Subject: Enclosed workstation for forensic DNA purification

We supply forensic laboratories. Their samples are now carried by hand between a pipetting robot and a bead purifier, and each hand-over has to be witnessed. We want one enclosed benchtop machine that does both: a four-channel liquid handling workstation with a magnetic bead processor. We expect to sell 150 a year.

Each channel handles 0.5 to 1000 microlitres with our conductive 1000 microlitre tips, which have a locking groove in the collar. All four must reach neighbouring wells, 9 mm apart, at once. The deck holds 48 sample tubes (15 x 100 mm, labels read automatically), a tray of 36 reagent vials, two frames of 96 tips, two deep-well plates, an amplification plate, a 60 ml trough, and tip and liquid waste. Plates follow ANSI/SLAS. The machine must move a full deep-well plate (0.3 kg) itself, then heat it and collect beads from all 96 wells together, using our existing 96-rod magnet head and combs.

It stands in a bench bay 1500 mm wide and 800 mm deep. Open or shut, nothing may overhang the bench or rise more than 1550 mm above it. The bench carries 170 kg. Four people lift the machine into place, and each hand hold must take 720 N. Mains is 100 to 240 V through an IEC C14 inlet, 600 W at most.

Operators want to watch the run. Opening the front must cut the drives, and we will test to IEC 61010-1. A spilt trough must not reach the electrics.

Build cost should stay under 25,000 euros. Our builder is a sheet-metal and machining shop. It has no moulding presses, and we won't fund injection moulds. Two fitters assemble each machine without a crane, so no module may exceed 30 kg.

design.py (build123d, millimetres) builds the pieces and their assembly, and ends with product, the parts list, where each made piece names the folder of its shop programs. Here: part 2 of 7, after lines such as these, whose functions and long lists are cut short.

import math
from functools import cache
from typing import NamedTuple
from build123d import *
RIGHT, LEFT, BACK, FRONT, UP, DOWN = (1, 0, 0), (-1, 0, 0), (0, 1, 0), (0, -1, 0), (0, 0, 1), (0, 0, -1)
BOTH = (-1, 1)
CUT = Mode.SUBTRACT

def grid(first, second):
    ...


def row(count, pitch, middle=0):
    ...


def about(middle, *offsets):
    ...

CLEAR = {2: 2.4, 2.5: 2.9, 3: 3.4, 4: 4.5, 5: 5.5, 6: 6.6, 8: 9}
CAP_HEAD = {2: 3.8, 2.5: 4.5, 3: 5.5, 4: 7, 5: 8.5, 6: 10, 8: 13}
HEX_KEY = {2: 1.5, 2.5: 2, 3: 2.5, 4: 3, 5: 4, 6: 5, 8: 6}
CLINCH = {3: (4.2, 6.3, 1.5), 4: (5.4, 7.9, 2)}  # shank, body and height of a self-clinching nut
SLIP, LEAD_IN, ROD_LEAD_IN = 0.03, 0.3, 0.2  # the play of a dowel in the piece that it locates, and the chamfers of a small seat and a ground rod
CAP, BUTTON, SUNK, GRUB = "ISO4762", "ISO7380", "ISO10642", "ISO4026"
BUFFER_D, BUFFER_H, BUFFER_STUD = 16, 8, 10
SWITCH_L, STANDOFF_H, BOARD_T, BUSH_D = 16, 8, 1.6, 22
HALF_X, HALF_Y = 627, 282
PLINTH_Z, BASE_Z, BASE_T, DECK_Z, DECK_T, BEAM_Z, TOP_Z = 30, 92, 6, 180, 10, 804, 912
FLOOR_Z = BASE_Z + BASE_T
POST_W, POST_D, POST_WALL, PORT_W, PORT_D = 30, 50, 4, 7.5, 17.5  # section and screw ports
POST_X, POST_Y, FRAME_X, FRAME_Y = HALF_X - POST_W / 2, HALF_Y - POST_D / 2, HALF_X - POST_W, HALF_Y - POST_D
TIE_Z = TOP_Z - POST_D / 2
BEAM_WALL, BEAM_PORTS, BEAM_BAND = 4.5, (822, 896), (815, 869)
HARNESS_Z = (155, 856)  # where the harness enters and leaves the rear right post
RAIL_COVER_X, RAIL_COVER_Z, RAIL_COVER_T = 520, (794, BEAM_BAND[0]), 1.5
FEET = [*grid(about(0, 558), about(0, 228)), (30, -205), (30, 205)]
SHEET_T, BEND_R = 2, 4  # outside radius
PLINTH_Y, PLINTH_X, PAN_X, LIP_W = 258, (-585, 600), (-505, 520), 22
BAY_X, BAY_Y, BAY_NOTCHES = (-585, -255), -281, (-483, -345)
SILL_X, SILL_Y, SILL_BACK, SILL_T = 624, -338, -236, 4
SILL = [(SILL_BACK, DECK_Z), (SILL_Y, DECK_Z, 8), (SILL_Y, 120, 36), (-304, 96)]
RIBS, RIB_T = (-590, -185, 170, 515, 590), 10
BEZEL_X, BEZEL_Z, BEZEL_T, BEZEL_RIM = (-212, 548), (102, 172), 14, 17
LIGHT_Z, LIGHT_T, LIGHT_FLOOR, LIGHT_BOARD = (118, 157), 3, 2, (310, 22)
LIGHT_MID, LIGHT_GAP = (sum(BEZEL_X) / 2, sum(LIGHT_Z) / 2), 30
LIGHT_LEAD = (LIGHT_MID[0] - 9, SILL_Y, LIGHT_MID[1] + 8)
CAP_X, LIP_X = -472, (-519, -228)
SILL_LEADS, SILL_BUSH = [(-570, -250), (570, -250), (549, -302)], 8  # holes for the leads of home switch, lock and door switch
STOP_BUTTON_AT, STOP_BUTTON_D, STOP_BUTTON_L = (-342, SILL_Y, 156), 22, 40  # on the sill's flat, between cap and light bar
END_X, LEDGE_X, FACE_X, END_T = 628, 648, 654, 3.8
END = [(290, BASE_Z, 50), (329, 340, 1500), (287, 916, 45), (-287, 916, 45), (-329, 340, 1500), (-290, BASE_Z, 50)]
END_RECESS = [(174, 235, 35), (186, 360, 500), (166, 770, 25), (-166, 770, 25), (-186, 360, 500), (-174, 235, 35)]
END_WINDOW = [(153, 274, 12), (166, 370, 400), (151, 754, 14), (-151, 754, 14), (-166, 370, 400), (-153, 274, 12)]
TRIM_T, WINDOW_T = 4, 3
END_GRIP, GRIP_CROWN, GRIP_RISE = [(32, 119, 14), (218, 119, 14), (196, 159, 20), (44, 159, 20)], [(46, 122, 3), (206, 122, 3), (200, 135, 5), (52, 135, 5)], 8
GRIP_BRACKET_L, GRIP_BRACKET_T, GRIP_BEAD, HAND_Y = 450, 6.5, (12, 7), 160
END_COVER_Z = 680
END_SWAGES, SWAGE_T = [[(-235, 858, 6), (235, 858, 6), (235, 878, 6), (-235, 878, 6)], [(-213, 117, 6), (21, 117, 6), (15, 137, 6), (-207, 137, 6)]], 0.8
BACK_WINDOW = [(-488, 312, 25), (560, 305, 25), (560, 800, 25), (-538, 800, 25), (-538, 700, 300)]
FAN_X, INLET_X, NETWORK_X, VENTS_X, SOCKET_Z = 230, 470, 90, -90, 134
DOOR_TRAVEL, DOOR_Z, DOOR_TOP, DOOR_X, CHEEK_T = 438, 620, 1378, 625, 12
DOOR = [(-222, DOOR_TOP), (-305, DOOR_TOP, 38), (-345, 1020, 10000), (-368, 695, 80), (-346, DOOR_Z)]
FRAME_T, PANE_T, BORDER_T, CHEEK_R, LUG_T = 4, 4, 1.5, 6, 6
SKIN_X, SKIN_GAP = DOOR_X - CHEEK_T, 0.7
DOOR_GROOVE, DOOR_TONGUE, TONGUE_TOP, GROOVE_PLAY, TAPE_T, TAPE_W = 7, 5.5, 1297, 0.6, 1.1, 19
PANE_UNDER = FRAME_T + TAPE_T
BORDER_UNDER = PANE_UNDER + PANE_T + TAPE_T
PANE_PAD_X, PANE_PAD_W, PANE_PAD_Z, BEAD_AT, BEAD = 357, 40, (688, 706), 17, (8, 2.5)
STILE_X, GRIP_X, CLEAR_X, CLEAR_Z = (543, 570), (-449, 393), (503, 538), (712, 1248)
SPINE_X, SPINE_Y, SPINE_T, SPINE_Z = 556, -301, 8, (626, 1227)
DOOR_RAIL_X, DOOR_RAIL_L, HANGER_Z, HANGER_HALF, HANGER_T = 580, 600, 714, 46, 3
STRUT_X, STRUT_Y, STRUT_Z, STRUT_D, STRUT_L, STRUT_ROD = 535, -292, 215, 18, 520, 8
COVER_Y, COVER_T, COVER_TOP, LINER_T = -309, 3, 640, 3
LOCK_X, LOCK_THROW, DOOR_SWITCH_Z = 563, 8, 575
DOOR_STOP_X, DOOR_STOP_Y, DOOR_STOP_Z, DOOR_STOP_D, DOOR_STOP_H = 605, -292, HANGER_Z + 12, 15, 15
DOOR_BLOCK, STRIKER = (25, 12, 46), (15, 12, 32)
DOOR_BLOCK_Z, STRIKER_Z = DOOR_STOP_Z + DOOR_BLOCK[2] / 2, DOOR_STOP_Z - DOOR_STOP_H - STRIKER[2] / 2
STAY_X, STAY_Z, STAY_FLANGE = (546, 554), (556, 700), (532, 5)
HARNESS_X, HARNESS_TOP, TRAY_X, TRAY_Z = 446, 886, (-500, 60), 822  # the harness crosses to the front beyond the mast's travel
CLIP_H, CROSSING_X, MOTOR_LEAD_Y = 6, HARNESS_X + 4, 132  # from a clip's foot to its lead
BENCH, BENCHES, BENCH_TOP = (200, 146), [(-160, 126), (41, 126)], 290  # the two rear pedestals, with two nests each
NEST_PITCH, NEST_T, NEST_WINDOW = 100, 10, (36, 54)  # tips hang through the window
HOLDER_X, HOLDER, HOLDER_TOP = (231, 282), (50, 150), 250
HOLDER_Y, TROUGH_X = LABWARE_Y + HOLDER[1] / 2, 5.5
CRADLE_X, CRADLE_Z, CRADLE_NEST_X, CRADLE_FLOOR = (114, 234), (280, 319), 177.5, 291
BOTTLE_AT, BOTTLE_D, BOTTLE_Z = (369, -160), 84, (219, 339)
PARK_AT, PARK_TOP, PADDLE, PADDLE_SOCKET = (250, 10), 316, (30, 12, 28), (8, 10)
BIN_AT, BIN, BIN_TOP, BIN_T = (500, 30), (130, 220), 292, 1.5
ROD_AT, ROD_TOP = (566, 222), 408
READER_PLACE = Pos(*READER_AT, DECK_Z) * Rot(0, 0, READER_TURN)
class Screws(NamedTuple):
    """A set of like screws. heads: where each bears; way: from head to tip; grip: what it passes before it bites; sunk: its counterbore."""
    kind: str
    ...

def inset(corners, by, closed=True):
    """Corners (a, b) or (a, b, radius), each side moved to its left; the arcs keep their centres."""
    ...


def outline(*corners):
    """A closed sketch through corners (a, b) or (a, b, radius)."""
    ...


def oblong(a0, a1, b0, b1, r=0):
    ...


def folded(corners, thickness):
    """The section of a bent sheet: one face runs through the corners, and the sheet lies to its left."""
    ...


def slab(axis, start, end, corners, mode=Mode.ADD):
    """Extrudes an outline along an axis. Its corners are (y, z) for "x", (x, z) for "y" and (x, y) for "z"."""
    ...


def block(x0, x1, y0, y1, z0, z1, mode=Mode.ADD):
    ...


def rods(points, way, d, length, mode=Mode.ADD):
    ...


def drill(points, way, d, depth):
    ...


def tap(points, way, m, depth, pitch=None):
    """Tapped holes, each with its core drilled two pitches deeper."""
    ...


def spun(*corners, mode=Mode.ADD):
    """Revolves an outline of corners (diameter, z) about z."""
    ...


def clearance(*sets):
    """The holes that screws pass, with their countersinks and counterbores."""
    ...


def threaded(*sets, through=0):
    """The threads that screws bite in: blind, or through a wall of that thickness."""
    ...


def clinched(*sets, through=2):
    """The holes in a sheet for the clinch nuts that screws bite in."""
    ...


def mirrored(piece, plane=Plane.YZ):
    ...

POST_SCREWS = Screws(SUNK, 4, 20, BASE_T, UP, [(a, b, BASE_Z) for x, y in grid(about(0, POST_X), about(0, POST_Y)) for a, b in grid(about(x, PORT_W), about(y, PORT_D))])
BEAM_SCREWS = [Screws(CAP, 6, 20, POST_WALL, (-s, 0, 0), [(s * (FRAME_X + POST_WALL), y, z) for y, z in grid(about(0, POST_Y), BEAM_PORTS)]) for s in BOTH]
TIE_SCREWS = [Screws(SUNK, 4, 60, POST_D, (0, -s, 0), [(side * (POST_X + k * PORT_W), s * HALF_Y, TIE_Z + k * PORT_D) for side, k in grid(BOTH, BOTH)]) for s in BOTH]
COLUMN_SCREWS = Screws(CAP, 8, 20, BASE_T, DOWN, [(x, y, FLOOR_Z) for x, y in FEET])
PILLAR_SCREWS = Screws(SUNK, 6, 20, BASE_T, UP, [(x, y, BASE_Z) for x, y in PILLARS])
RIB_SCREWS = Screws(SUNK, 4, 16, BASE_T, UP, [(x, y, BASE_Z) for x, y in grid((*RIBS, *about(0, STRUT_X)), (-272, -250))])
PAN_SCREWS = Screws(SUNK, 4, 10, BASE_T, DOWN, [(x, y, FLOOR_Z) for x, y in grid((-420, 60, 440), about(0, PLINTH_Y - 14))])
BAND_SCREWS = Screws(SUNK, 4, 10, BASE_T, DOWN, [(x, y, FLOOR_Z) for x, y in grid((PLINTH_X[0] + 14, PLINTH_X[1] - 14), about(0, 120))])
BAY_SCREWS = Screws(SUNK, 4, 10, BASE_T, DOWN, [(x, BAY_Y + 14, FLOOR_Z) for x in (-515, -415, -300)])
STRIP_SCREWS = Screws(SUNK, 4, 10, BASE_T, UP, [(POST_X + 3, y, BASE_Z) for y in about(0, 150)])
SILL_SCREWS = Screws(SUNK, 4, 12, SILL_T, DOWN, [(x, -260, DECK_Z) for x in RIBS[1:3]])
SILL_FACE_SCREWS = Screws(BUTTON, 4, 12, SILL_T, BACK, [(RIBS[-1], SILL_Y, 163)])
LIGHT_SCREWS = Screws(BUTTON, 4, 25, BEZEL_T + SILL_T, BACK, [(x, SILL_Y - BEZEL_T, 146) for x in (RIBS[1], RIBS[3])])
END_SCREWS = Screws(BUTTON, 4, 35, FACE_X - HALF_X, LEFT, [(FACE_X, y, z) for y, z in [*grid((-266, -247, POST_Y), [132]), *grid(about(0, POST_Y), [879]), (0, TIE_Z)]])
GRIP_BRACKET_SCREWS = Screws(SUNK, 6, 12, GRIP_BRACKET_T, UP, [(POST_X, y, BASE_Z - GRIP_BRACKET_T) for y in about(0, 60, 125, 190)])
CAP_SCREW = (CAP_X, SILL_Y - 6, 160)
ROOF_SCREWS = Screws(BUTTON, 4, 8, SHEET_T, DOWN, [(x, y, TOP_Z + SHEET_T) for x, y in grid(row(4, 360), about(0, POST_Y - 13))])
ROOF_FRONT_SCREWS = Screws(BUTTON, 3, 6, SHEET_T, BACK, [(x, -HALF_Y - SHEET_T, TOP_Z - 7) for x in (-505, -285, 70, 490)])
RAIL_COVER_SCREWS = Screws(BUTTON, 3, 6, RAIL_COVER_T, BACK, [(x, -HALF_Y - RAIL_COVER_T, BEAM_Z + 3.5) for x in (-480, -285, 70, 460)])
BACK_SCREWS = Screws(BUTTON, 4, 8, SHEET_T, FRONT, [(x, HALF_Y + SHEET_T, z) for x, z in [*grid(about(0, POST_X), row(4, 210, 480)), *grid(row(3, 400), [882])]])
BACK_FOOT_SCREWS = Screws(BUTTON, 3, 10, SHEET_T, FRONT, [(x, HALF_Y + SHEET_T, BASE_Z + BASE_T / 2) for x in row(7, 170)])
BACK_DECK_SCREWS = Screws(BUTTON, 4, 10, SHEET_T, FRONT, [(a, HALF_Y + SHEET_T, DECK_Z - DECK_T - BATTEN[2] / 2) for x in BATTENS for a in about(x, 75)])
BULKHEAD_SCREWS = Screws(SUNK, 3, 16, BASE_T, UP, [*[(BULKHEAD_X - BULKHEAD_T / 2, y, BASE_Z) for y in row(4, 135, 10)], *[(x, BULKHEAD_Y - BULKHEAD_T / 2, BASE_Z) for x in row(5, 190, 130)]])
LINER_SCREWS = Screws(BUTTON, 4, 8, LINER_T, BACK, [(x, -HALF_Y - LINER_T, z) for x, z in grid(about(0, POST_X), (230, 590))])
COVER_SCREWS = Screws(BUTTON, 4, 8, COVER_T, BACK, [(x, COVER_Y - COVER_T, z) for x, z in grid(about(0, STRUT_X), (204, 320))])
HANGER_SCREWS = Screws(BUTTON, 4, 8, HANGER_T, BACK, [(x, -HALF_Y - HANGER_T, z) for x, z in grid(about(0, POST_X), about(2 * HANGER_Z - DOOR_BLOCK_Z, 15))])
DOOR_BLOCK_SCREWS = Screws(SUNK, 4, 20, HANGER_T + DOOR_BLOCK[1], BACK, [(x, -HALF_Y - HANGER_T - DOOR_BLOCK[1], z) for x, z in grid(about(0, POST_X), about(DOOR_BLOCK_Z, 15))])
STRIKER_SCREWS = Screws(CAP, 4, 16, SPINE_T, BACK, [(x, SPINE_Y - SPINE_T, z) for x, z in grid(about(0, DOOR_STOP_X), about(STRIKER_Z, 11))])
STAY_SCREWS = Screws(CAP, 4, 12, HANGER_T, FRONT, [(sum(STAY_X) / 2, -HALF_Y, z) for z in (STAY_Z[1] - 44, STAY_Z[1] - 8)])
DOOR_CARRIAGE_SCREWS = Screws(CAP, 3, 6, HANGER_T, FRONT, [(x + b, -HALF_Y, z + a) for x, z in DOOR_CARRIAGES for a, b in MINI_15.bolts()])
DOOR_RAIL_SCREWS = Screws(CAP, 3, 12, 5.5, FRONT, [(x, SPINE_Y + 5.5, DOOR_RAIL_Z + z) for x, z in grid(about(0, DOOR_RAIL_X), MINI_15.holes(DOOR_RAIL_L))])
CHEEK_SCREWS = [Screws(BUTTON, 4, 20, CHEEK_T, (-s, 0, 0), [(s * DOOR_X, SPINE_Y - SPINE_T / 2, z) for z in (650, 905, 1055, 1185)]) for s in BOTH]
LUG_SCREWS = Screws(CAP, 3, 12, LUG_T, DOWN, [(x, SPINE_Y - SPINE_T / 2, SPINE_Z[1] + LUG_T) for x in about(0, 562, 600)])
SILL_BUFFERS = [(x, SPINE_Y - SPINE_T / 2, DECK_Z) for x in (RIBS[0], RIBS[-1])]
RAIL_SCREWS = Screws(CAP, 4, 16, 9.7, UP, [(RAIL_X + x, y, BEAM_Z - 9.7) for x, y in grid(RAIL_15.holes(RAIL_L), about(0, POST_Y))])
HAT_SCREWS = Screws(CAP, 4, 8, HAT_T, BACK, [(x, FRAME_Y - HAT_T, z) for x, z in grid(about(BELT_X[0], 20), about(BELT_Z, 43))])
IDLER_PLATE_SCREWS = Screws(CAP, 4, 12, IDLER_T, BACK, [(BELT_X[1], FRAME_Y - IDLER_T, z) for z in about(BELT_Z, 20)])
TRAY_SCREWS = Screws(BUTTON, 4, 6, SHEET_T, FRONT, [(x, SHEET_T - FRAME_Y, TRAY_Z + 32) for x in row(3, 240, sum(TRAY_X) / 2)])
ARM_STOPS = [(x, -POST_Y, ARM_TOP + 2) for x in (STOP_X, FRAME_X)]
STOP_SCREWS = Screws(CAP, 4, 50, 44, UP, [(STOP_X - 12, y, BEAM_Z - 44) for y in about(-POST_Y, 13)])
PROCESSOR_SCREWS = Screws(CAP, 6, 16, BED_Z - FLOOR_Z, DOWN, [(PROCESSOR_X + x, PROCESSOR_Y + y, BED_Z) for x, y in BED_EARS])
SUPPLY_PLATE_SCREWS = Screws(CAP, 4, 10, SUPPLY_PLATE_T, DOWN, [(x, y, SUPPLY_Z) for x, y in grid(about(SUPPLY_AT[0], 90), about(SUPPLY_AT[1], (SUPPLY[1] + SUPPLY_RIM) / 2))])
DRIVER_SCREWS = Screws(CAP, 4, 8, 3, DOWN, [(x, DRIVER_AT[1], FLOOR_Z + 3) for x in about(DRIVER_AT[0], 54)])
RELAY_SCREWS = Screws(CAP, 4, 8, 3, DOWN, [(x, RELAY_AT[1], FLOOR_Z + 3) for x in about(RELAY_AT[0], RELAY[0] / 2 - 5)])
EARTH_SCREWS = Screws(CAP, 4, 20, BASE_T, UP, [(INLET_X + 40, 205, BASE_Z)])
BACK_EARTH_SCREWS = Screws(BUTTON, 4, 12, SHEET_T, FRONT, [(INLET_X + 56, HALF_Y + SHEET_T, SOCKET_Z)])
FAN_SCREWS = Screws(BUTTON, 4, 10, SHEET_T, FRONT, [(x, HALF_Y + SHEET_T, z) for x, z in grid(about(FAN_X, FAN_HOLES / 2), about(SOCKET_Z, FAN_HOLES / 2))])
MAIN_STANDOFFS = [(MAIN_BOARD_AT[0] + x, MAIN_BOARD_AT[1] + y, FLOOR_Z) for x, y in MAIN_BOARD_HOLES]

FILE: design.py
BENCH_SCREWS = Screws(BUTTON, 4, 10, SHEET_T, DOWN, [(x, y, SHEET_T) for x, y in grid(about(0, 55), about(0, BENCH[1] / 2 + 11))])
NEST_SCREWS = Screws(SUNK, 3, 10, 5, DOWN, [(0, y, 5) for y in about(0, 59.5)])
NESTS = [Pos(x + a, y, BENCH_TOP) for x, y in BENCHES for a in row(2, NEST_PITCH)]
HOLDER_SCREWS = Screws(SUNK, 5, 20, DECK_T, UP, [(x, y, DECK_Z - DECK_T) for x, y in grid(HOLDER_X, about(HOLDER_Y, 60))])
CRADLE_SCREWS = Screws(CAP, 4, 50, CRADLE_FLOOR - HOLDER_TOP, DOWN, [(CRADLE_X[1] - 21, y, CRADLE_FLOOR) for y in about(HOLDER_Y, 45)])
SEAT_SCREWS = Screws(SUNK, 6, 25, DECK_T, UP, [(x, y, DECK_Z - DECK_T) for x, y in (BOTTLE_AT, ROD_AT)])
PARK_SCREWS = Screws(SUNK, 5, 20, DECK_T, UP, [(x, PARK_AT[1], DECK_Z - DECK_T) for x in about(PARK_AT[0], 28)])
READER_BOLTS = [(x, 0, 0) for x in about(0, 9)]
READER_SCREWS = Screws(SUNK, 4, 16, DECK_T, UP, [tuple((READER_PLACE * Pos(x, y, -DECK_T)).position) for x, y, _ in READER_BOLTS])
BIN_PINS = [(BIN_AT[0], y, DECK_Z) for y in about(BIN_AT[1], 90)]


# ---------------------------------------------------------------- standard parts

@cache
def make_tapping_screw():
    with BuildPart() as part:
        spun((0, -6.5), (0.6, -6.5), (2.9, -4.2), (2.9, 0), (5.5, 0), (5.5, 1.4), (3.6, 2.4), (0, 2.4))
        for a, b in ((0.3, 1.4), (1.4, 0.3)):
            block(-a, a, -b, b, 1, 2.4, CUT)
    return part.part


def make_screw(kind, m, length):
    key, tip = HEX_KEY[m], [(0, -length), (0.8 * m, -length), (m, 0.1 * m - length)]
    with BuildPart() as part:
        if kind == CAP:
            top, deep = m, 0.55 * m
            spun(*tip, (m, 0), (CAP_HEAD[m], 0), (CAP_HEAD[m], 0.9 * m), (CAP_HEAD[m] - 0.2 * m, m), (0, m))
        elif kind == BUTTON:
            top, deep, key = 0.55 * m, 0.35 * m, 0.62 * m
            spun(*tip, (m, 0), (1.9 * m, 0), (1.9 * m, 0.1 * m), (1.55 * m, 0.36 * m), (0.8 * m, top), (0, top))
        elif kind == SUNK:
            top, deep, key = 0, 0.4 * m, 0.62 * m
            spun(*tip, (m, -0.62 * m), (2.24 * m, 0), (0, 0))
        else:
            top, deep, key = 0, 0.4 * m, 0.5 * m
            spun(*tip, (m, 0), (0, 0))
        with BuildSketch(Plane.XY.offset(top)):
            RegularPolygon(key / 2, 6, major_radius=False)
        extrude(amount=-deep, mode=CUT)
    return part.part


def make_nut(m, flats, height):
    with BuildPart() as part:
        with BuildSketch():
            RegularPolygon(flats / 2, 6, major_radius=False)
            Circle(m / 2, mode=CUT)
        extrude(amount=height)
    return part.part


def make_locknut():
    """A nylon-insert nut M4."""
    with BuildPart() as part:
        add(make_nut(4, 7, 3.2))
        spun((4, 3.2), (6.6, 3.2), (6.6, 4.5), (5.6, 5), (4, 5))
    return part.part


def make_clinch_nut(m):
    shank, body, height = CLINCH[m]
    with BuildPart() as part:
        spun((m, -0.9), (shank, -0.9), (shank, 0), (body, 0), (body, height), (m, height))
    return part.part


def make_gland():
    """A cable gland M12, seated on z = 0."""
    with BuildPart() as part:
        with BuildSketch():
            RegularPolygon(7.5, 6, major_radius=False)
        extrude(amount=3.5)
        spun((0, -8), (12, -8), (12, 5.5), (16.8, 5.5), (16.8, 16), (15.9, 17.1), (12, 22), (0, 22))
        drill([(0, 0, -8)], UP, 3.2, 30)
    return part.part


def make_cable_bush(hole, wall):
    """A snap bush; its head sits on z = 0, and its barb springs out behind the wall."""
    with BuildPart() as part:
        spun((hole - 3, 1.5), (hole + 3, 1.5), (hole + 3, 0), (hole - 0.2, 0), (hole - 0.2, -wall), (hole + 0.8, -wall), (hole - 0.6, -wall - 2.5), (hole - 3, -wall - 2.5))
    return part.part


def make_cable_clip():
    """Its foot sticks to z = 0, and a lead along x is pressed in through its mouth."""
    with BuildPart() as part:
        slab("z", 0, 2, oblong(-10, 10, -10, 10, 2))
        slab("x", -5, 5, [(-4.2, 2), (4.2, 2), (4.2, CLIP_H + 4, 2), (-4.2, CLIP_H + 4, 2)])
        drill([(-5, 0, CLIP_H)], RIGHT, 6, 10)
        block(-5, 5, -2, 2, CLIP_H, CLIP_H + 4, CUT)
    return part.part


def make_ring(bore, outside, height):
    """Spacers, bushes, washers and springs."""
    with BuildPart() as part:
        spun((bore, 0), (outside, 0), (outside, height), (bore, height))
    return part.part


def make_rod(bore, d, length, nose=ROD_LEAD_IN):
    """Ground rods and tubes, with a lead-in at both ends."""
    c = ROD_LEAD_IN
    with BuildPart() as part:
        spun((bore, 0), (d - 2 * c, 0), (d, c), (d, length - nose), (d - 2 * c, length), (bore, length))
    return part.part


def make_bearing(bore, outside, width):
    inner, outer = bore + 0.32 * (outside - bore), outside - 0.25 * (outside - bore)
    with BuildPart() as part:
        spun((bore, 0), (inner, 0), (inner, 0.3), (outer, 0.3), (outer, 0), (outside, 0),
             (outside, width), (outer, width), (outer, width - 0.3), (inner, width - 0.3), (inner, width), (bore, width))
    return part.part


def make_o_ring(bore, cord):
    with BuildPart() as part:
        Torus((bore + cord) / 2, cord / 2)
    return part.part


def make_dowel(d, length):
    with BuildPart() as part:
        spun((0, 0), (0.8 * d, 0), (d, 0.1 * d), (d, length - 0.1 * d), (0.8 * d, length), (0, length))
    return part.part


def make_rail(rail, length):
    """A profile rail along x, seated on z = 0."""
    with BuildPart() as part:
        side = [(rail.width / 2, 0), (rail.width / 2, 0.45 * rail.height), (0.4 * rail.width, 0.6 * rail.height), (rail.width / 2, 0.8 * rail.height), (rail.width / 2, rail.height)]
        slab("x", -length / 2, length / 2, side + [(-y, z) for y, z in reversed(side)])
        with Locations(*[(x, 0, rail.height) for x in rail.holes(length)]):
            CounterBoreHole(rail.m / 2 + 0.25, CAP_HEAD[rail.m] / 2 + 0.25, rail.sink)
    return part.part


def make_carriage(rail):
    """Its carriage, with the wiper caps at both ends."""
    with BuildPart() as part:
        block(-0.32 * rail.long, 0.32 * rail.long, -rail.wide / 2, rail.wide / 2, rail.gap, rail.top)
        block(-rail.long / 2, rail.long / 2, 0.4 - rail.wide / 2, rail.wide / 2 - 0.4, rail.gap, rail.top - 0.5)
        block(-rail.long, rail.long, -rail.width / 2 - 0.05, rail.width / 2 + 0.05, 0, rail.height + 0.1, CUT)
        drill([(x, y, rail.top) for x, y in rail.bolts()], DOWN, rail.m, rail.deep)
    return part.part


def make_stepper(motor):
    """A stepper's case behind its flange on z = 0, with the pilot and the socket of its leads."""
    half, cut = motor.side / 2, motor.side / 10
    eight = [(half, cut - half), (half, half - cut), (half - cut, half), (cut - half, half), (-half, half - cut), (-half, cut - half), (cut - half, -half), (half - cut, -half)]
    with BuildPart() as part:
        slab("z", -motor.length, 0, eight)
        rods([(0, 0, 0)], UP, motor.pilot, 2)
        block(-8, 8, -half - 5, -half, 2 - motor.length, 10 - motor.length)
        drill([(0, 0, 2)], DOWN, 8.1 if motor.shaft == 8 else 5.1, motor.length - 4)
        if motor.m == 4:
            drill([(x, y, -5) for x, y in motor.bolts()], DOWN, 9.6, motor.length)
        drill([(x, y, 0) for x, y in motor.bolts()], DOWN, 5.1 if motor.m == 4 else 3, 5)
    return part.part


def make_shaft(d, inside, outside, flat=0):
    """A motor's rotor shaft or lead screw, from within its case to its free end."""
    with BuildPart() as part:
        spun((0, -inside), (d, -inside), (d, outside - 0.1 * d), (0.8 * d, outside), (0, outside))
        if flat:
            block(d / 2 - 0.5, d, -d, d, outside - flat, outside, CUT)
    return part.part


def make_gearmotor(d, length, shaft, bolts=0, pilot=0):
    """A round gearmotor behind its face on z = 0: gearbox, motor and encoder."""
    with BuildPart() as part:
        spun((shaft + 0.1, 0), (d, 0), (d, -0.4 * length), (d - 0.6, -0.4 * length), (d - 0.6, -0.82 * length), (d, -0.82 * length), (d, -length),
             (0, -length), (0, -6.2), (shaft + 0.1, -6.2))
        if bolts:
            drill([(x, 0, 0) for x in about(0, bolts)], DOWN, 2, 4)
        if pilot:
            spun((shaft + 0.1, 0), (pilot, 0), (pilot, 2 - LEAD_IN), (pilot - 2 * LEAD_IN, 2), (shaft + 0.1, 2))
    return part.part


def make_pulley(pitch, teeth, face, bore, hub=0):
    """A flanged toothed pulley; the belt's middle lies on z = 0, the hub toward -z."""
    tips = pitch * teeth / math.pi - pitch / 4
    with BuildPart() as part:
        with BuildSketch(Plane.XY.offset(-face / 2)):
            Circle(tips / 2)
            with PolarLocations(tips / 2 - 0.1 * pitch, teeth):
                Circle(0.3 * pitch, mode=CUT)
        extrude(amount=face)
        rods([(0, 0, face / 2), (0, 0, -face / 2 - 1)], UP, tips + 4, 1)
        if hub:
            rods([(0, 0, -face / 2 - 1)], DOWN, bore + 10, hub)
        drill([(0, 0, face)], DOWN, bore, 2 * face + hub)
        if hub:
            drill([(0, 0, -(face + hub) / 2 - 1)], RIGHT, 3, bore / 2 + 5)
    return part.part


def make_belt(pitch, first, second, apart, width):
    """A toothed belt round pulleys of first and second teeth, the second on +x."""
    with BuildPart() as part:
        for grow, mode in ((0.25 * pitch, Mode.ADD), (-pitch / 8, CUT)):  # its teeth lie in the pulleys' grooves
            r1, r2 = [pitch * teeth / math.tau + grow for teeth in (first, second)]
            lean = math.asin((r1 - r2) / apart)
            (x1, y1), (x2, y2) = (r1 * math.sin(lean), r1 * math.cos(lean)), (apart + r2 * math.sin(lean), r2 * math.cos(lean))
            with BuildSketch():
                with BuildLine():
                    Line((x1, y1), (x2, y2))
                    ThreePointArc((x2, y2), (apart + r2, 0), (x2, -y2))
                    Line((x2, -y2), (x1, -y1))
                    ThreePointArc((x1, -y1), (-r1, 0), (x1, y1))
                make_face()
            extrude(amount=width / 2, both=True, mode=mode)
    return part.part


def make_buffer():
    with BuildPart() as part:
        spun((0, -BUFFER_STUD), (4, -BUFFER_STUD), (4, 0), (BUFFER_D, 0), (BUFFER_D, BUFFER_H, 1.5), (0, BUFFER_H))
    return part.part


def make_home_switch():
    """A reflective optical switch in an M5 barrel; it looks along +z from z = 0."""
    with BuildPart() as part:
        spun((0, -SWITCH_L - 4), (3.6, -SWITCH_L - 4), (3.6, -SWITCH_L), (5, -SWITCH_L), (5, -0.4), (4.2, 0), (0, 0))
    return part.part


def make_board(width, depth, holes=(), d=3.2):
    with BuildPart() as part:
        slab("z", 0, BOARD_T, oblong(-width / 2, width / 2, -depth / 2, depth / 2, 2))
        if holes:
            drill([(x, y, 0) for x, y in holes], UP, d, BOARD_T)
    return part.part


def make_standoff():
    """A male and female hexagon standoff M3, seated on z = 0."""
    with BuildPart() as part:
        with BuildSketch():
            RegularPolygon(2.75, 6, major_radius=False)
        extrude(amount=STANDOFF_H)
        rods([(0, 0, 0)], DOWN, 3, 5)
        drill([(0, 0, STANDOFF_H)], DOWN, 3, 6)
    return part.part


# ---------------------------------------------------------------- frame

def make_foot():
    with BuildPart() as part:
        spun((0, 0), (38, 0), (40, 1), (40, 6, 1), (22, 9), (16, 9), (16, 54), (14, 55), (0, 55))
    return part.part


def make_foot_column():
    high = BASE_Z - PLINTH_Z - SHEET_T
    with BuildPart() as part:
        spun((0, 0), (29, 0), (30, 0.5), (30, high - 0.5), (29, high), (0, high))
        tap([(0, 0, 0)], UP, 16, 28)
        tap([(0, 0, high)], DOWN, 8, 16)
    return part.part


def make_deck_pillar():
    high = DECK_Z - DECK_T - FLOOR_Z
    with BuildPart() as part:
        spun((0, 0), (19, 0), (20, 0.5), (20, high - 0.5), (19, high), (0, high))
        tap([(0, 0, 0)], UP, 6, 16)
        tap([(0, 0, high)], DOWN, 6, 16)
    return part.part


def make_base_plate():
    with BuildPart() as part:
        slab("z", BASE_Z, FLOOR_Z, oblong(-HALF_X, HALF_X, -HALF_Y, HALF_Y, 2))
        slab("z", BASE_Z, FLOOR_Z, oblong(-220, 110, -150, 40, 20), CUT)  # air way into the plinth
        clearance(POST_SCREWS, COLUMN_SCREWS, PILLAR_SCREWS, RIB_SCREWS, PAN_SCREWS, BAND_SCREWS, BAY_SCREWS, STRIP_SCREWS, BULKHEAD_SCREWS, EARTH_SCREWS)
        threaded(DRIVER_SCREWS, RELAY_SCREWS, SUPPLY_PLATE_SCREWS, PROCESSOR_SCREWS, through=BASE_T)
        threaded(BACK_FOOT_SCREWS)
        drill([(s * x, s * y, BASE_Z) for s in BOTH for x, y, _ in GRIP_BRACKET_SCREWS.heads], UP, GRIP_BRACKET_SCREWS.m, BASE_T)
        drill(MAIN_STANDOFFS, DOWN, 3, BASE_T)
    return part.part


def post_hollow(a, b):
    """The hollow of the 30 x 50 section about (a, b): a cross that leaves a screw port in each corner."""
    w, d = POST_W / 2 - POST_WALL, POST_D / 2 - POST_WALL
    quarter = [(w, 13, 1), (3.2, 13, 3), (3.2, d, 1)]
    half = quarter + [(-x, y, r) for x, y, r in reversed(quarter)]
    return [(a + s * x, b + s * y, r) for s in (1, -1) for x, y, r in half]


def post(side, end):
    x, y = side * POST_X, end * POST_Y
    with BuildPart() as part:
        slab("z", FLOOR_Z, TOP_Z, oblong(*about(x, POST_W / 2), *about(y, POST_D / 2), 1))
        slab("z", FLOOR_Z, TOP_Z, post_hollow(x, y), CUT)
        drill([(a, b, FLOOR_Z) for a, b in grid(about(x, PORT_W), about(y, PORT_D))], UP, 3.3, TOP_Z - FLOOR_Z)
        threaded(POST_SCREWS)
        clearance(*BEAM_SCREWS, *TIE_SCREWS)
        drill([(side * HALF_X, y, z) for z in BEAM_PORTS], (-side, 0, 0), 11, POST_WALL)  # the beam screws' way in
        drill([(side * HALF_X, side * b, z) for _, b, z in END_SCREWS.heads], (-side, 0, 0), END_SCREWS.m, POST_WALL)
        threaded(*([BACK_SCREWS] if end > 0 else [LINER_SCREWS, HANGER_SCREWS, DOOR_BLOCK_SCREWS]), through=POST_WALL)
        if side > 0 and end > 0:
            drill([(FRAME_X, y, z) for z in HARNESS_Z], RIGHT, BUSH_D, POST_WALL)
        if side > 0 and end < 0:
            drill([ARM_STOPS[1]], RIGHT, 4, POST_WALL)
    return part.part


def make_front_left_post():
    return post(-1, -1)


def make_front_right_post():
    return post(1, -1)


def make_rear_left_post():
    return post(-1, 1)


def make_rear_right_post():
    return post(1, 1)


def make_tie():
    with BuildPart() as part:
        slab("y", -FRAME_Y, FRAME_Y, oblong(FRAME_X, HALF_X, TOP_Z - POST_D, TOP_Z, 1))
        slab("y", -FRAME_Y, FRAME_Y, post_hollow(POST_X, TIE_Z), CUT)
        drill([(x, -FRAME_Y, z) for x, z in grid(about(POST_X, PORT_W), about(TIE_Z, PORT_D))], BACK, 3.3, 2 * FRAME_Y)
        threaded(*TIE_SCREWS)
        threaded(END_SCREWS, through=POST_WALL)
    return part.part

def beam(end):
    """A hollow beam with a band along its outer face, a screw port above and below, and the rail's seat underneath."""
    out, half, low, high = POST_D / 2, POST_D / 2 - BEAM_WALL, BEAM_Z + 6, TOP_Z - 4
    skin = [(-out, BEAM_Z, 1), (out, BEAM_Z, 1), (out, BEAM_BAND[0]), (out - 2, BEAM_BAND[0] + 2), (out - 2, BEAM_BAND[1] - 2), (out, BEAM_BAND[1]), (out, TOP_Z, 2.2), (-out, TOP_Z, 1)]
    side = [(6, BEAM_PORTS[0] + 6, 5), (6, low, 1), (half, low, 1), (half, high, 1), (6, high, 1), (6, BEAM_PORTS[1] - 6, 5)]
    with BuildPart() as part:
        slab("x", -FRAME_X, FRAME_X, [(end * (POST_Y + y), *rest) for y, *rest in skin])
        slab("x", -FRAME_X, FRAME_X, [(end * POST_Y + y, z, r) for y, z, r in side + [(-y, z, r) for y, z, r in reversed(side)]], CUT)
        drill([(-FRAME_X, end * POST_Y, z) for z in BEAM_PORTS], RIGHT, 5, 2 * FRAME_X)
        threaded(*BEAM_SCREWS, RAIL_SCREWS)
        threaded(ROOF_SCREWS, through=4)
        if end > 0:
            threaded(BACK_SCREWS, HAT_SCREWS, IDLER_PLATE_SCREWS, through=BEAM_WALL)
            drill([(HARNESS_X, FRAME_Y, HARNESS_TOP)], BACK, BUSH_D, BEAM_WALL)
        else:
            threaded(TRAY_SCREWS, ROOF_FRONT_SCREWS, through=BEAM_WALL)
            threaded(STOP_SCREWS, through=6)
            threaded(RAIL_COVER_SCREWS)
    return part.part


def make_front_beam():
    return beam(-1)


def make_rear_beam():
    return beam(1)


def make_rail_cover():
    """The lip along the front beam's lower edge."""
    with BuildPart() as part:
        slab("y", -HALF_Y - RAIL_COVER_T, -HALF_Y, oblong(*about(0, RAIL_COVER_X), *RAIL_COVER_Z, 2))
        clearance(RAIL_COVER_SCREWS)
    return part.part


# ---------------------------------------------------------------- plinth

def make_plinth_pan():
    wall = [(PLINTH_Y, PLINTH_Z, BEND_R), (PLINTH_Y, BASE_Z, BEND_R), (PLINTH_Y - LIP_W, BASE_Z)]
    with BuildPart() as part:
        slab("x", *PAN_X, folded([(-y, *rest) for y, *rest in reversed(wall)] + wall, SHEET_T))
        slab("z", PLINTH_Z, PLINTH_Z + SHEET_T, oblong(PLINTH_X[0] + 4, PLINTH_X[1] - 4, 10 - PLINTH_Y, PLINTH_Y - 10, 5))
        drill([(x, y, PLINTH_Z) for x, y in FEET], UP, 17, SHEET_T)
        for x in row(8, 30, -55):  # air inlet
            slab("z", PLINTH_Z, PLINTH_Z + SHEET_T, oblong(x - 3, x + 3, -130, 20, 3), CUT)
        clinched(PAN_SCREWS)
    return part.part


def make_plinth_end():
    x = PLINTH_X[1]
    with BuildPart() as part:
        slab("z", PLINTH_Z, BASE_Z - BEND_R, folded([(PAN_X[1] + 1, -PLINTH_Y), (x, -PLINTH_Y, 18), (x, PLINTH_Y, 18), (PAN_X[1] + 1, PLINTH_Y)], SHEET_T))
        slab("y", -180, 180, folded([(x, BASE_Z - 20), (x, BASE_Z, BEND_R), (x - LIP_W, BASE_Z)], SHEET_T))
        clinched(BAND_SCREWS)
    return part.part


def make_bay_cover():
    back = -PLINTH_Y - 0.5
    with BuildPart() as part:
        slab("z", PLINTH_Z, BASE_Z - BEND_R, folded([(BAY_X[0], back), (BAY_X[0], BAY_Y, BEND_R), (BAY_X[1], BAY_Y, BEND_R), (BAY_X[1], back)], SHEET_T))
        for x, _, _ in BAY_SCREWS.heads:
            slab("x", x - 18, x + 18, folded([(BAY_Y + LIP_W, BASE_Z), (BAY_Y, BASE_Z, BEND_R), (BAY_Y, BASE_Z - 20)], SHEET_T))
        for x in BAY_NOTCHES:
            slab("y", BAY_Y, BAY_Y + SHEET_T, oblong(x - 7, x + 7, 64, BASE_Z + 5, 3), CUT)
        clinched(BAY_SCREWS)
    return part.part


# ---------------------------------------------------------------- sill and light bar

RIB = [(SILL_BACK - 2, FLOOR_Z), (SILL_BACK - 2, DECK_Z - SILL_T), (SILL_Y + SILL_T, DECK_Z - SILL_T, 5), (SILL_Y + SILL_T, 134, 10), (-290, FLOOR_Z, 5)]


def rib(x, *sets):
    with BuildPart() as part:
        slab("x", *about(x, RIB_T / 2), RIB)
        threaded(RIB_SCREWS, *sets)
        if x == RIBS[-1]:
            tap(SILL_BUFFERS, DOWN, 4, BUFFER_STUD + 1.5)
    return part.part


def make_sill_rib():
    return rib(RIBS[1], SILL_SCREWS, LIGHT_SCREWS)


def make_corner_rib():
    return rib(RIBS[-1], SILL_FACE_SCREWS)


def make_strut_rib():
    """A sill rib that rises through the sill and fills its slot: the gas spring stands on it, and its lip carries the cover."""
    lip, foot = STRUT_Y - STRUT_D / 2 - 2, STRUT_Y + STRUT_D / 2
    with BuildPart() as part:
        slab("x", *about(STRUT_X, RIB_T / 2), RIB)
        slab("x", *about(STRUT_X, RIB_T / 2), [(RIB[0][0], 170), (RIB[0][0], DECK_Z), (foot, DECK_Z), (foot, STRUT_Z), (lip, STRUT_Z), (lip, 332), (COVER_Y, 332), (COVER_Y, 170)])
        threaded(RIB_SCREWS)
        threaded(COVER_SCREWS._replace(heads=[h for h in COVER_SCREWS.heads if h[2] < STRUT_Z]))
        threaded(COVER_SCREWS, through=lip - COVER_Y)
        tap([(STRUT_X, STRUT_Y, STRUT_Z)], DOWN, 6, 10)
    return part.part


def make_sill():
    with BuildPart() as part:
        slab("x", -SILL_X, SILL_X, folded(SILL, SILL_T))
        for s in BOTH:
            block(s * (FRAME_X - 1), s * SILL_X, -HALF_Y - 1, SILL_BACK, 170, DECK_Z, CUT)
            block(*about(s * STRUT_X, RIB_T / 2 + 0.5), COVER_Y - 0.5, SILL_BACK, 170, DECK_Z, CUT)
        clearance(SILL_SCREWS, SILL_FACE_SCREWS, LIGHT_SCREWS)
        drill(SILL_BUFFERS, DOWN, 4.5, SILL_T)
        drill([(x, y, DECK_Z) for x, y in SILL_LEADS], DOWN, SILL_BUSH, SILL_T)
        drill([LIGHT_LEAD], BACK, SILL_BUSH, SILL_T)
        drill([STOP_BUTTON_AT], BACK, STOP_BUTTON_D + 0.4, SILL_T)
    return part.part


def make_sill_end():
    top, *front = inset(SILL, SILL_T, closed=False)
    with BuildPart() as part:
        slab("x", SILL_X - SILL_T, SILL_X, [(-HALF_Y - 1, top[1]), *front, (-HALF_Y - 1, front[-1][1])])
    return part.part


def make_sill_cap():
    """The dark left end of the sill's front."""
    face = SILL_Y - 12
    with BuildPart() as part:
        slab("x", -SILL_X, CAP_X, [(SILL_Y, 174), (face, 174, 4), (face, 126, 30), (-322, 100), (-309.7, 100), SILL[2]])
        slab("z", 90, DECK_Z, [(-SILL_X, SILL_Y - 3), (20 - SILL_X, face, 40), (CAP_X, face), (CAP_X, face - 5), (-SILL_X, face - 5)], CUT)
        block(LIP_X[0] - 1, CAP_X, face, -290, 90, 140, CUT)
        drill([CAP_SCREW], LEFT, 2.3, 9)
    return part.part


def make_sill_lip():
    with BuildPart() as part:
        slab("x", *LIP_X, folded(inset([(SILL_Y, 139.5), *SILL[2:]], -SILL_T, closed=False), SILL_T))
    return part.part


def make_light_bezel():
    (x0, x1), (z0, z1), face = BEZEL_X, BEZEL_Z, SILL_Y - BEZEL_T
    with BuildPart() as part:
        slab("y", face, SILL_Y, [(x0, z0, 2), (x0 + BEZEL_RIM, z0, 2), (x0 + BEZEL_RIM, LIGHT_Z[0], 5), (x1 - BEZEL_RIM, LIGHT_Z[0], 5), (x1 - BEZEL_RIM, z0, 2), (x1, z0, 2), (x1, z1, 18), (x0, z1, 18)])
        slab("y", face, face + LIGHT_T, oblong(x0 + BEZEL_RIM, x1 - BEZEL_RIM, z0 - 10, LIGHT_Z[1], 5), CUT)
        slab("y", face, SILL_Y - LIGHT_FLOOR, oblong(*about(LIGHT_MID[0], LIGHT_BOARD[0] + LIGHT_GAP / 2 + 3), *about(LIGHT_MID[1], 14), 5), CUT)
        clearance(LIGHT_SCREWS)
        drill([LIGHT_LEAD], FRONT, 10, LIGHT_FLOOR)
    return part.part


def make_stop_button():
    """A latching button; its sealed collar sits on z = 0, and its body reaches back through the sill."""
    d, long = STOP_BUTTON_D, STOP_BUTTON_L
    with BuildPart() as part:
        spun((0, -long), (d - 2, -long), (d - 2, -12), (d, -12), (d, 0), (28, 0), (28, 8), (d, 8), (d, 12), (30, 12), (30, 22, 4), (0, 22))
    return part.part


def make_diffuser():
    with BuildPart() as part:
        slab("y", SILL_Y - BEZEL_T, SILL_Y - BEZEL_T + LIGHT_T, oblong(BEZEL_X[0] + BEZEL_RIM + 0.5, BEZEL_X[1] - BEZEL_RIM - 0.5, LIGHT_Z[0], LIGHT_Z[1] - 0.5, 5))
        clearance(LIGHT_SCREWS)
    return part.part


# ---------------------------------------------------------------- panels

def stepped(corners, steps, mode=Mode.ADD):
    """A body along x through an outline that is set in by so much at each x."""
    loft([Plane.YZ.offset(x) * outline(*inset(corners, by)) for x, by in steps], ruled=True, mode=mode)


def end_body(under=0, start=END_X):
    """The end panel as a solid, or what lies so far under its skin: rim, ledge for the trim, bevel, face, window recess and swages."""
    skin = [(start, (start - END_X) / 14), (LEDGE_X - 3, 1.3), (LEDGE_X - 0.8, 2), (LEDGE_X, 4.2), (LEDGE_X, 13), (FACE_X - 1, 19), (FACE_X, 23), (FACE_X, 40)]
    steps = inset(skin, under, closed=False) if not under else [(start, under + (start - END_X) / 14), (LEDGE_X - under, 1.2 + under), *inset(skin, under, closed=False)[4:]]
    ledge = next(k for k, (x, _) in enumerate(steps) if abs(x - LEDGE_X + under) < 1e-6)
    with BuildPart() as part:
        stepped(END, steps[:ledge + 1])
        stepped(END, steps[ledge + 1:-1])
        stepped(END_RECESS, [(LEDGE_X - under, 8 - 0.33 * under), (FACE_X - 0.8 - 0.9 * under, 1 - 0.46 * under), (FACE_X - under, -1.5 - 0.16 * under)], CUT)
        for swage in END_SWAGES:
            stepped(swage, [(FACE_X - SWAGE_T - under, 2.4 - 0.16 * under), (FACE_X - under, -0.16 * under)], CUT)
    return part.part


def make_end_panel():
    with BuildPart() as part:
        add(end_body())
        add(end_body(END_T), mode=CUT)
        slab("x", END_X + 10, FACE_X + 1, END_WINDOW, CUT)
        clearance(END_SCREWS)
    return part.part


def make_end_trim():
    with BuildPart() as part:
        slab("x", LEDGE_X, LEDGE_X + TRIM_T, inset(END, 3))
        slab("x", LEDGE_X, LEDGE_X + TRIM_T, inset(END, 12.5), CUT)
    return part.part


def make_end_closer():
    """Closes the panel's hollow where it bulges past a post."""
    with BuildPart() as part:
        slab("x", END_X, END_X + LINER_T, inset(END, END_T + 0.2))
        block(END_X, END_X + LINER_T, -2 * HALF_Y, -HALF_Y - 4, 135, 790, Mode.INTERSECT)
    return part.part


def make_end_window():
    with BuildPart() as part:
        slab("x", LEDGE_X - END_T - WINDOW_T, LEDGE_X - END_T, inset(END_WINDOW, -9))
    return part.part


def make_end_cover():
    """Covers the top of the left window from inside."""
    face = LEDGE_X - END_T - WINDOW_T
    with BuildPart() as part:
        slab("x", face - LINER_T, face, inset(END_WINDOW, -9))
        block(face - LINER_T, face, -HALF_Y, HALF_Y, BASE_Z, END_COVER_Z, CUT)
    return part.part


def make_end_grip():
    """The bevelled boss on the panel, over the hand hold; the bracket below it takes the weight."""
    with BuildPart() as part:
        loft([Plane.YZ.offset(FACE_X + x) * outline(*corners) for x, corners in ((0, END_GRIP), (1.5, END_GRIP), (GRIP_RISE, GRIP_CROWN))], ruled=True)
    return part.part


def make_grip_bracket():
    """The hand hold under each end, for two bearers: 45 deep, with a bead for the fingers to hook behind. It lifts by the base plate, clear of the panel"""
    heel, under, step, (wide, deep) = PLINTH_X[1] + 3, BASE_Z - GRIP_BRACKET_T, BASE_Z - 1.5, GRIP_BEAD
    with BuildPart() as part:
        slab("y", *about(0, GRIP_BRACKET_L / 2), [(heel, under, 1), (LEDGE_X - wide - 3, under, 4), (LEDGE_X - wide, under - deep, 4), (LEDGE_X, under - deep, 6), (LEDGE_X, step, 2),
                                                   (HALF_X + 1, step), (HALF_X, BASE_Z), (heel, BASE_Z, 1)])
        clearance(GRIP_BRACKET_SCREWS)
    return part.part


def make_roof():
    top, front, back = TOP_Z + SHEET_T, -HALF_Y - SHEET_T, HALF_Y + SHEET_T + BEND_R
    with BuildPart() as part:
        slab("x", -SILL_X, SILL_X, folded([(back, top - 14), (back, top, BEND_R), (front, top, BEND_R), (front, top - 14)], SHEET_T))
        for s in BOTH:
            block(s * (FRAME_X - 1), s * SILL_X, front, front + 2 * BEND_R, top - 14, top, CUT)
        clearance(ROOF_SCREWS, ROOF_FRONT_SCREWS)
    return part.part


def make_back():
    wall = HALF_Y, HALF_Y + SHEET_T
    with BuildPart() as part:
        slab("y", *wall, oblong(-HALF_X, HALF_X, BASE_Z - 4, TOP_Z - 2, 2))
        slab("y", *wall, BACK_WINDOW, CUT)
        slab("y", *wall, oblong(*about(INLET_X, 24), *about(SOCKET_Z, 14), 1), CUT)  # IEC 60320 C14 inlet
        drill([(NETWORK_X, HALF_Y, SOCKET_Z)], BACK, 24, SHEET_T)
        for x in [*row(16, 10, VENTS_X), *row(5, 10, FAN_X)]:
            slab("y", *wall, oblong(x - 3, x + 3, *about(SOCKET_Z, 20), 3), CUT)
        clearance(BACK_SCREWS, BACK_FOOT_SCREWS, BACK_DECK_SCREWS, FAN_SCREWS, BACK_EARTH_SCREWS)
    return part.part


def make_back_pane():
    with BuildPart() as part:
        slab("y", HALF_Y + SHEET_T, HALF_Y + SHEET_T + WINDOW_T, inset(BACK_WINDOW, -15))
    return part.part


def liner(inner):
    """Covers the right front post, and turns back behind the gas spring as far as x = inner."""
    face = -HALF_Y - LINER_T
    with BuildPart() as part:
        slab("z", DECK_Z, COVER_TOP, folded([(inner, -FRAME_Y - 8), (STRUT_X + 12, face, 24), (HALF_X - 3, face)], LINER_T))  # flat where the door's rail passes
        clearance(LINER_SCREWS)
    return part.part


def make_right_liner():
    return liner(506)


def make_left_liner():
    return mirrored(liner(STRUT_X + 12))


def make_rear_liner():
    with BuildPart() as part:
        slab("z", FLOOR_Z, 760, folded([(-FRAME_X, FRAME_Y + 4), (-540, FRAME_Y + 4, 36), (-540, HALF_Y)], LINER_T))
    return part.part


def make_right_strut_cover():
    wall, edge = (COVER_Y - COVER_T, COVER_Y), SPINE_X - 1
    with BuildPart() as part:
        slab("y", *wall, [(499, DECK_Z), (edge, DECK_Z), (edge, COVER_TOP, 3), (518, COVER_TOP, 3), (516, 450, 200)])
        slab("y", *wall, [(522, 340, 2), (edge - 4, 340, 2), (edge - 4, 548, 2), (533, 548, 2)], CUT)
        clearance(COVER_SCREWS, DOOR_SWITCH_SCREWS)
    return part.part


def make_cover_plate():
    """The small plate under the right cover's window, round its screw."""
    face, (x, _, z) = COVER_Y - COVER_T, COVER_SCREWS.heads[-1]
    with BuildPart() as part:
        slab("y", face - 1.5, face, oblong(*about(x, 14), *about(z, 14), 2))
        drill([(x, face, z)], FRONT, 8.5, 1.5)
    return part.part


def make_left_strut_cover():
    wall, edge = (COVER_Y - COVER_T, COVER_Y), 1 - SPINE_X
    with BuildPart() as part:
        slab("y", *wall, [(edge + 8, DECK_Z), (-503, DECK_Z), (-503, COVER_TOP, 3), (edge, COVER_TOP, 3), (edge, 255, 50)])
        slab("y", *wall, oblong(-533, -526, 338, 416, 3.5), CUT)
        clearance(COVER_SCREWS)
    return part.part


# ---------------------------------------------------------------- door

def door_sheet(under, thickness, skirt=0, tongue=0):
    """One layer of the door, so far under its face, and so much short of its lower edge; its tongues lie in the cheeks' grooves."""
    line, end = inset(DOOR, under, closed=False), SKIN_X - SKIN_GAP
    foot = Vector(*line[-1]) + DOOR_RISE * skirt
    slab("x", *about(0, SKIN_X + tongue if tongue else end), folded([*line[:-1], (foot.X, foot.Y)], thickness))
    for s in BOTH if tongue else ():
        extrude(DOOR_FACE * outline(*oblong(s * end, s * DOOR_X, TONGUE_TOP - 1000, 450)), amount=130, both=True, mode=CUT)


DOOR_RISE = (Vector(*DOOR[-2][:2]) - Vector(*DOOR[-1])).normalized()
DOOR_SKIRT = Plane((0, *DOOR[-1]), x_dir=RIGHT, z_dir=(0, -DOOR_RISE.Y, DOOR_RISE.X))  # the door's lowest flat; y runs up it
DOOR_FACE = Plane((0, -345, 1000), x_dir=RIGHT, z_dir=(0, -1, 0.085))  # the mean of its tall face; y runs up from z = 1000


def make_door_frame():
    (low, high), (left, right) = STILE_X, GRIP_X
    with BuildPart() as part:
        door_sheet(0, FRAME_T)
        extrude(DOOR_SKIRT * outline((-low, 130), (-low, 30, 10), (left - 76, 30, 20), (left, 61, 20), (right, 61, 8), (right + 4, 30, 8), (low, 30, 18), (low, 130)), amount=40, both=True, mode=CUT)
        extrude(DOOR_FACE * outline((-low, -270), (low, -270), (low + 6, 20, 2000), (high, 300, 300), (high, 450), (-high, 450), (-high, 300, 300), (-low - 6, 20, 2000)), amount=130, both=True, mode=CUT)
    return part.part


def make_door_pane():
    """It floats between two foam tapes and in the cheeks' grooves, with 1.5 to grow at each end."""
    with BuildPart() as part:
        door_sheet(PANE_UNDER, PANE_T, 10, DOOR_TONGUE)
    return part.part


def make_door_border():
    """The dark sheet behind the pane; with its bare tongues bonded into the bare grooves, it ties the cheeks together."""
    (low, high), (z0, z1) = CLEAR_X, [z - 1000 for z in CLEAR_Z]
    with BuildPart() as part:
        door_sheet(BORDER_UNDER, BORDER_T, 10, DOOR_TONGUE)
        extrude(DOOR_FACE * outline((-low, z0, 12), (low, z0, 12), (low + 8, -40, 2000), (high, z1, 36), (-high, z1, 36), (-low - 8, -40, 2000)), amount=25, both=True, mode=CUT)
    return part.part


def door_tape(under, closed):
    """Strips of foam tape along the sides and the foot of the door, and closed along its top too"""
    with BuildPart() as part:
        door_sheet(under, TAPE_T, 10)
        block(*about(0, SKIN_X - SKIN_GAP - TAPE_W), -2 * HALF_Y, DOOR[0][0] - TAPE_W * closed, DOOR_Z + 9 + TAPE_W, DOOR_TOP, CUT)
    return part.part


def make_frame_tape():
    return door_tape(FRAME_T, False)


def make_border_tape():
    return door_tape(PANE_UNDER + PANE_T, True)


def make_pane_pad():
    """Backs the pane behind each end of the grip."""
    with BuildPart() as part:
        door_sheet(PANE_UNDER + PANE_T, TAPE_T)
        block(*about(PANE_PAD_X, PANE_PAD_W / 2), -2 * HALF_Y, 0, *PANE_PAD_Z, Mode.INTERSECT)
    return part.part


def make_door_bead():
    """Runs along the frame's lower rail."""
    (low, high), rise = about(BEAD_AT, BEAD[0] / 2), BEAD[1]
    with BuildPart() as part:
        with BuildSketch(Plane(DOOR_SKIRT.origin, x_dir=DOOR_SKIRT.y_dir, z_dir=RIGHT)):
            add(outline((low, 0), (high, 0), (high, rise, 2), (low, rise, 2)))
        extrude(amount=STILE_X[0], both=True)
    return part.part


def make_door_grip():
    with BuildPart() as part:
        with BuildSketch(Plane(DOOR_SKIRT.origin + Vector(GRIP_X[0] + 6, 0, 0), x_dir=DOOR_SKIRT.y_dir, z_dir=RIGHT)):
            add(outline((36, 0), (58, 0), (58, 17, 6), (42, 17, 1.5), (42, 13.5, 1.5), (54, 13.5, 3), (54, 3.5, 3), (36, 3.5, 1.5)))
        extrude(amount=GRIP_X[1] - GRIP_X[0] - 10)
    return part.part


def door_groove():
    """The outline of the groove in a cheek, which takes pane, tape and border at their thickest."""
    _, crown, *front, foot = inset(DOOR, PANE_UNDER - GROOVE_PLAY, closed=False)
    high, low = Vector(*crown[:2]), Vector(*front[0][:2])
    head, foot = low + (high - low) * ((TONGUE_TOP + 5 - low.Y) / (high.Y - low.Y)), Vector(*foot) + DOOR_RISE * 7
    corners = folded([(head.X, head.Y), *front, (foot.X, foot.Y)], GROOVE_PLAY + PANE_T + TAPE_T + BORDER_T)
    return [corner if len(corner) > 2 else (*corner, 2.6) for corner in corners]


def make_right_cheek():
    rear = SPINE_Y + 2
    with BuildPart() as part:
        slab("x", SKIN_X, DOOR_X, [*DOOR, (rear, DOOR_Z), (rear, 1270, 200), (-290, DOOR_TOP - CHEEK_T, 22), (DOOR[0][0], DOOR_TOP - CHEEK_T)])
        face = Plane.YZ.offset(DOOR_X) * outline(*folded(DOOR, -1))
        fillet([e for e in part.edges().filter_by_position(Axis.X, DOOR_X, DOOR_X) if face.distance_to(e @ 0.5) < 0.01], CHEEK_R)
        slab("x", SKIN_X, SKIN_X + DOOR_GROOVE, door_groove(), CUT)
        clearance(*CHEEK_SCREWS)
    return part.part


def make_left_cheek():
    return mirrored(make_right_cheek())


def make_right_spine():
    with BuildPart() as part:
        slab("y", SPINE_Y - SPINE_T, SPINE_Y, oblong(SPINE_X, SKIN_X, *SPINE_Z))
        threaded(DOOR_RAIL_SCREWS, through=SPINE_T)
        threaded(*CHEEK_SCREWS, LUG_SCREWS)
        clearance(STRIKER_SCREWS)
        drill([(x, SPINE_Y, z) for x, _, z in HANGER_SCREWS.heads + DOOR_BLOCK_SCREWS.heads], FRONT, 10, SPINE_T)  # the driver's way to the hanger screws
        slab("y", SPINE_Y - SPINE_T, SPINE_Y, oblong(SPINE_X - 10, LOCK_X + 5, *about(HANGER_Z + DOOR_TRAVEL, 6), 4), CUT)  # takes the lock's bolt, with 3 of play each way
        threaded(DOOR_KEY_SCREWS, through=SPINE_T)
    return part.part


def make_left_spine():
    return mirrored(make_right_spine())


def make_strut_lug():
    front = SPINE_Y - SPINE_T + 0.5
    with BuildPart() as part:
        slab("z", 0, LUG_T, [(STRUT_X - 8, front, 3), (606, front, 2), (606, SPINE_Y + 5, 2), (560, STRUT_Y + 5, 20), (STRUT_X - 8, STRUT_Y + 5, 3)])
        drill([(x, y, 0) for x, y, _ in LUG_SCREWS.heads], UP, CLEAR[3], LUG_T)
        drill([(STRUT_X, STRUT_Y, 0)], UP, 6, LUG_T)
    return part.part


def make_hanger():
    """Carries two door carriages and the door's stop, and on the right the lock and the switch's stay."""
    wall = -HALF_Y - HANGER_T, -HALF_Y
    with BuildPart() as part:
        slab("y", *wall, oblong(STAY_X[0] - 2, HALF_X - 2, *about(HANGER_Z, 68), 4))
        slab("y", *wall, oblong(*about(DOOR_STOP_X, DOOR_STOP_D / 2), *about(HANGER_Z, DOOR_STOP_Z - HANGER_Z + 1), 2), CUT)  # room for the buffer to swell
        clearance(HANGER_SCREWS, DOOR_BLOCK_SCREWS, DOOR_CARRIAGE_SCREWS, STAY_SCREWS)
        drill([(LOCK_X, -HALF_Y, HANGER_Z)], FRONT, 12.4, HANGER_T)
    return part.part


def make_door_block():
    """The door's buffer hangs from it; tapped at both ends, it serves either side."""
    (wide, deep, high), x, face = DOOR_BLOCK, DOOR_STOP_X - DOOR_STOP_D / 2, -HALF_Y - HANGER_T
    with BuildPart() as part:
        block(x, x + wide, face - deep, face, *about(DOOR_BLOCK_Z, high / 2))
        clearance(DOOR_BLOCK_SCREWS)
        for end in BOTH:
            tap([(DOOR_STOP_X, DOOR_STOP_Y, DOOR_BLOCK_Z + end * high / 2)], (0, 0, -end), 4, BUFFER_STUD + 1.5)
    return part.part


def make_door_stop():
    """A conical buffer, loaded along its axis; a door thrown open at 0.5 m/s presses it in by 5, and the rails have 20 to spare."""
    with BuildPart() as part:
        spun((0, -BUFFER_STUD), (4, -BUFFER_STUD), (4, 0), (DOOR_STOP_D, 0), (DOOR_STOP_D, 2), (10, DOOR_STOP_H, 1.5), (0, DOOR_STOP_H))
    return part.part
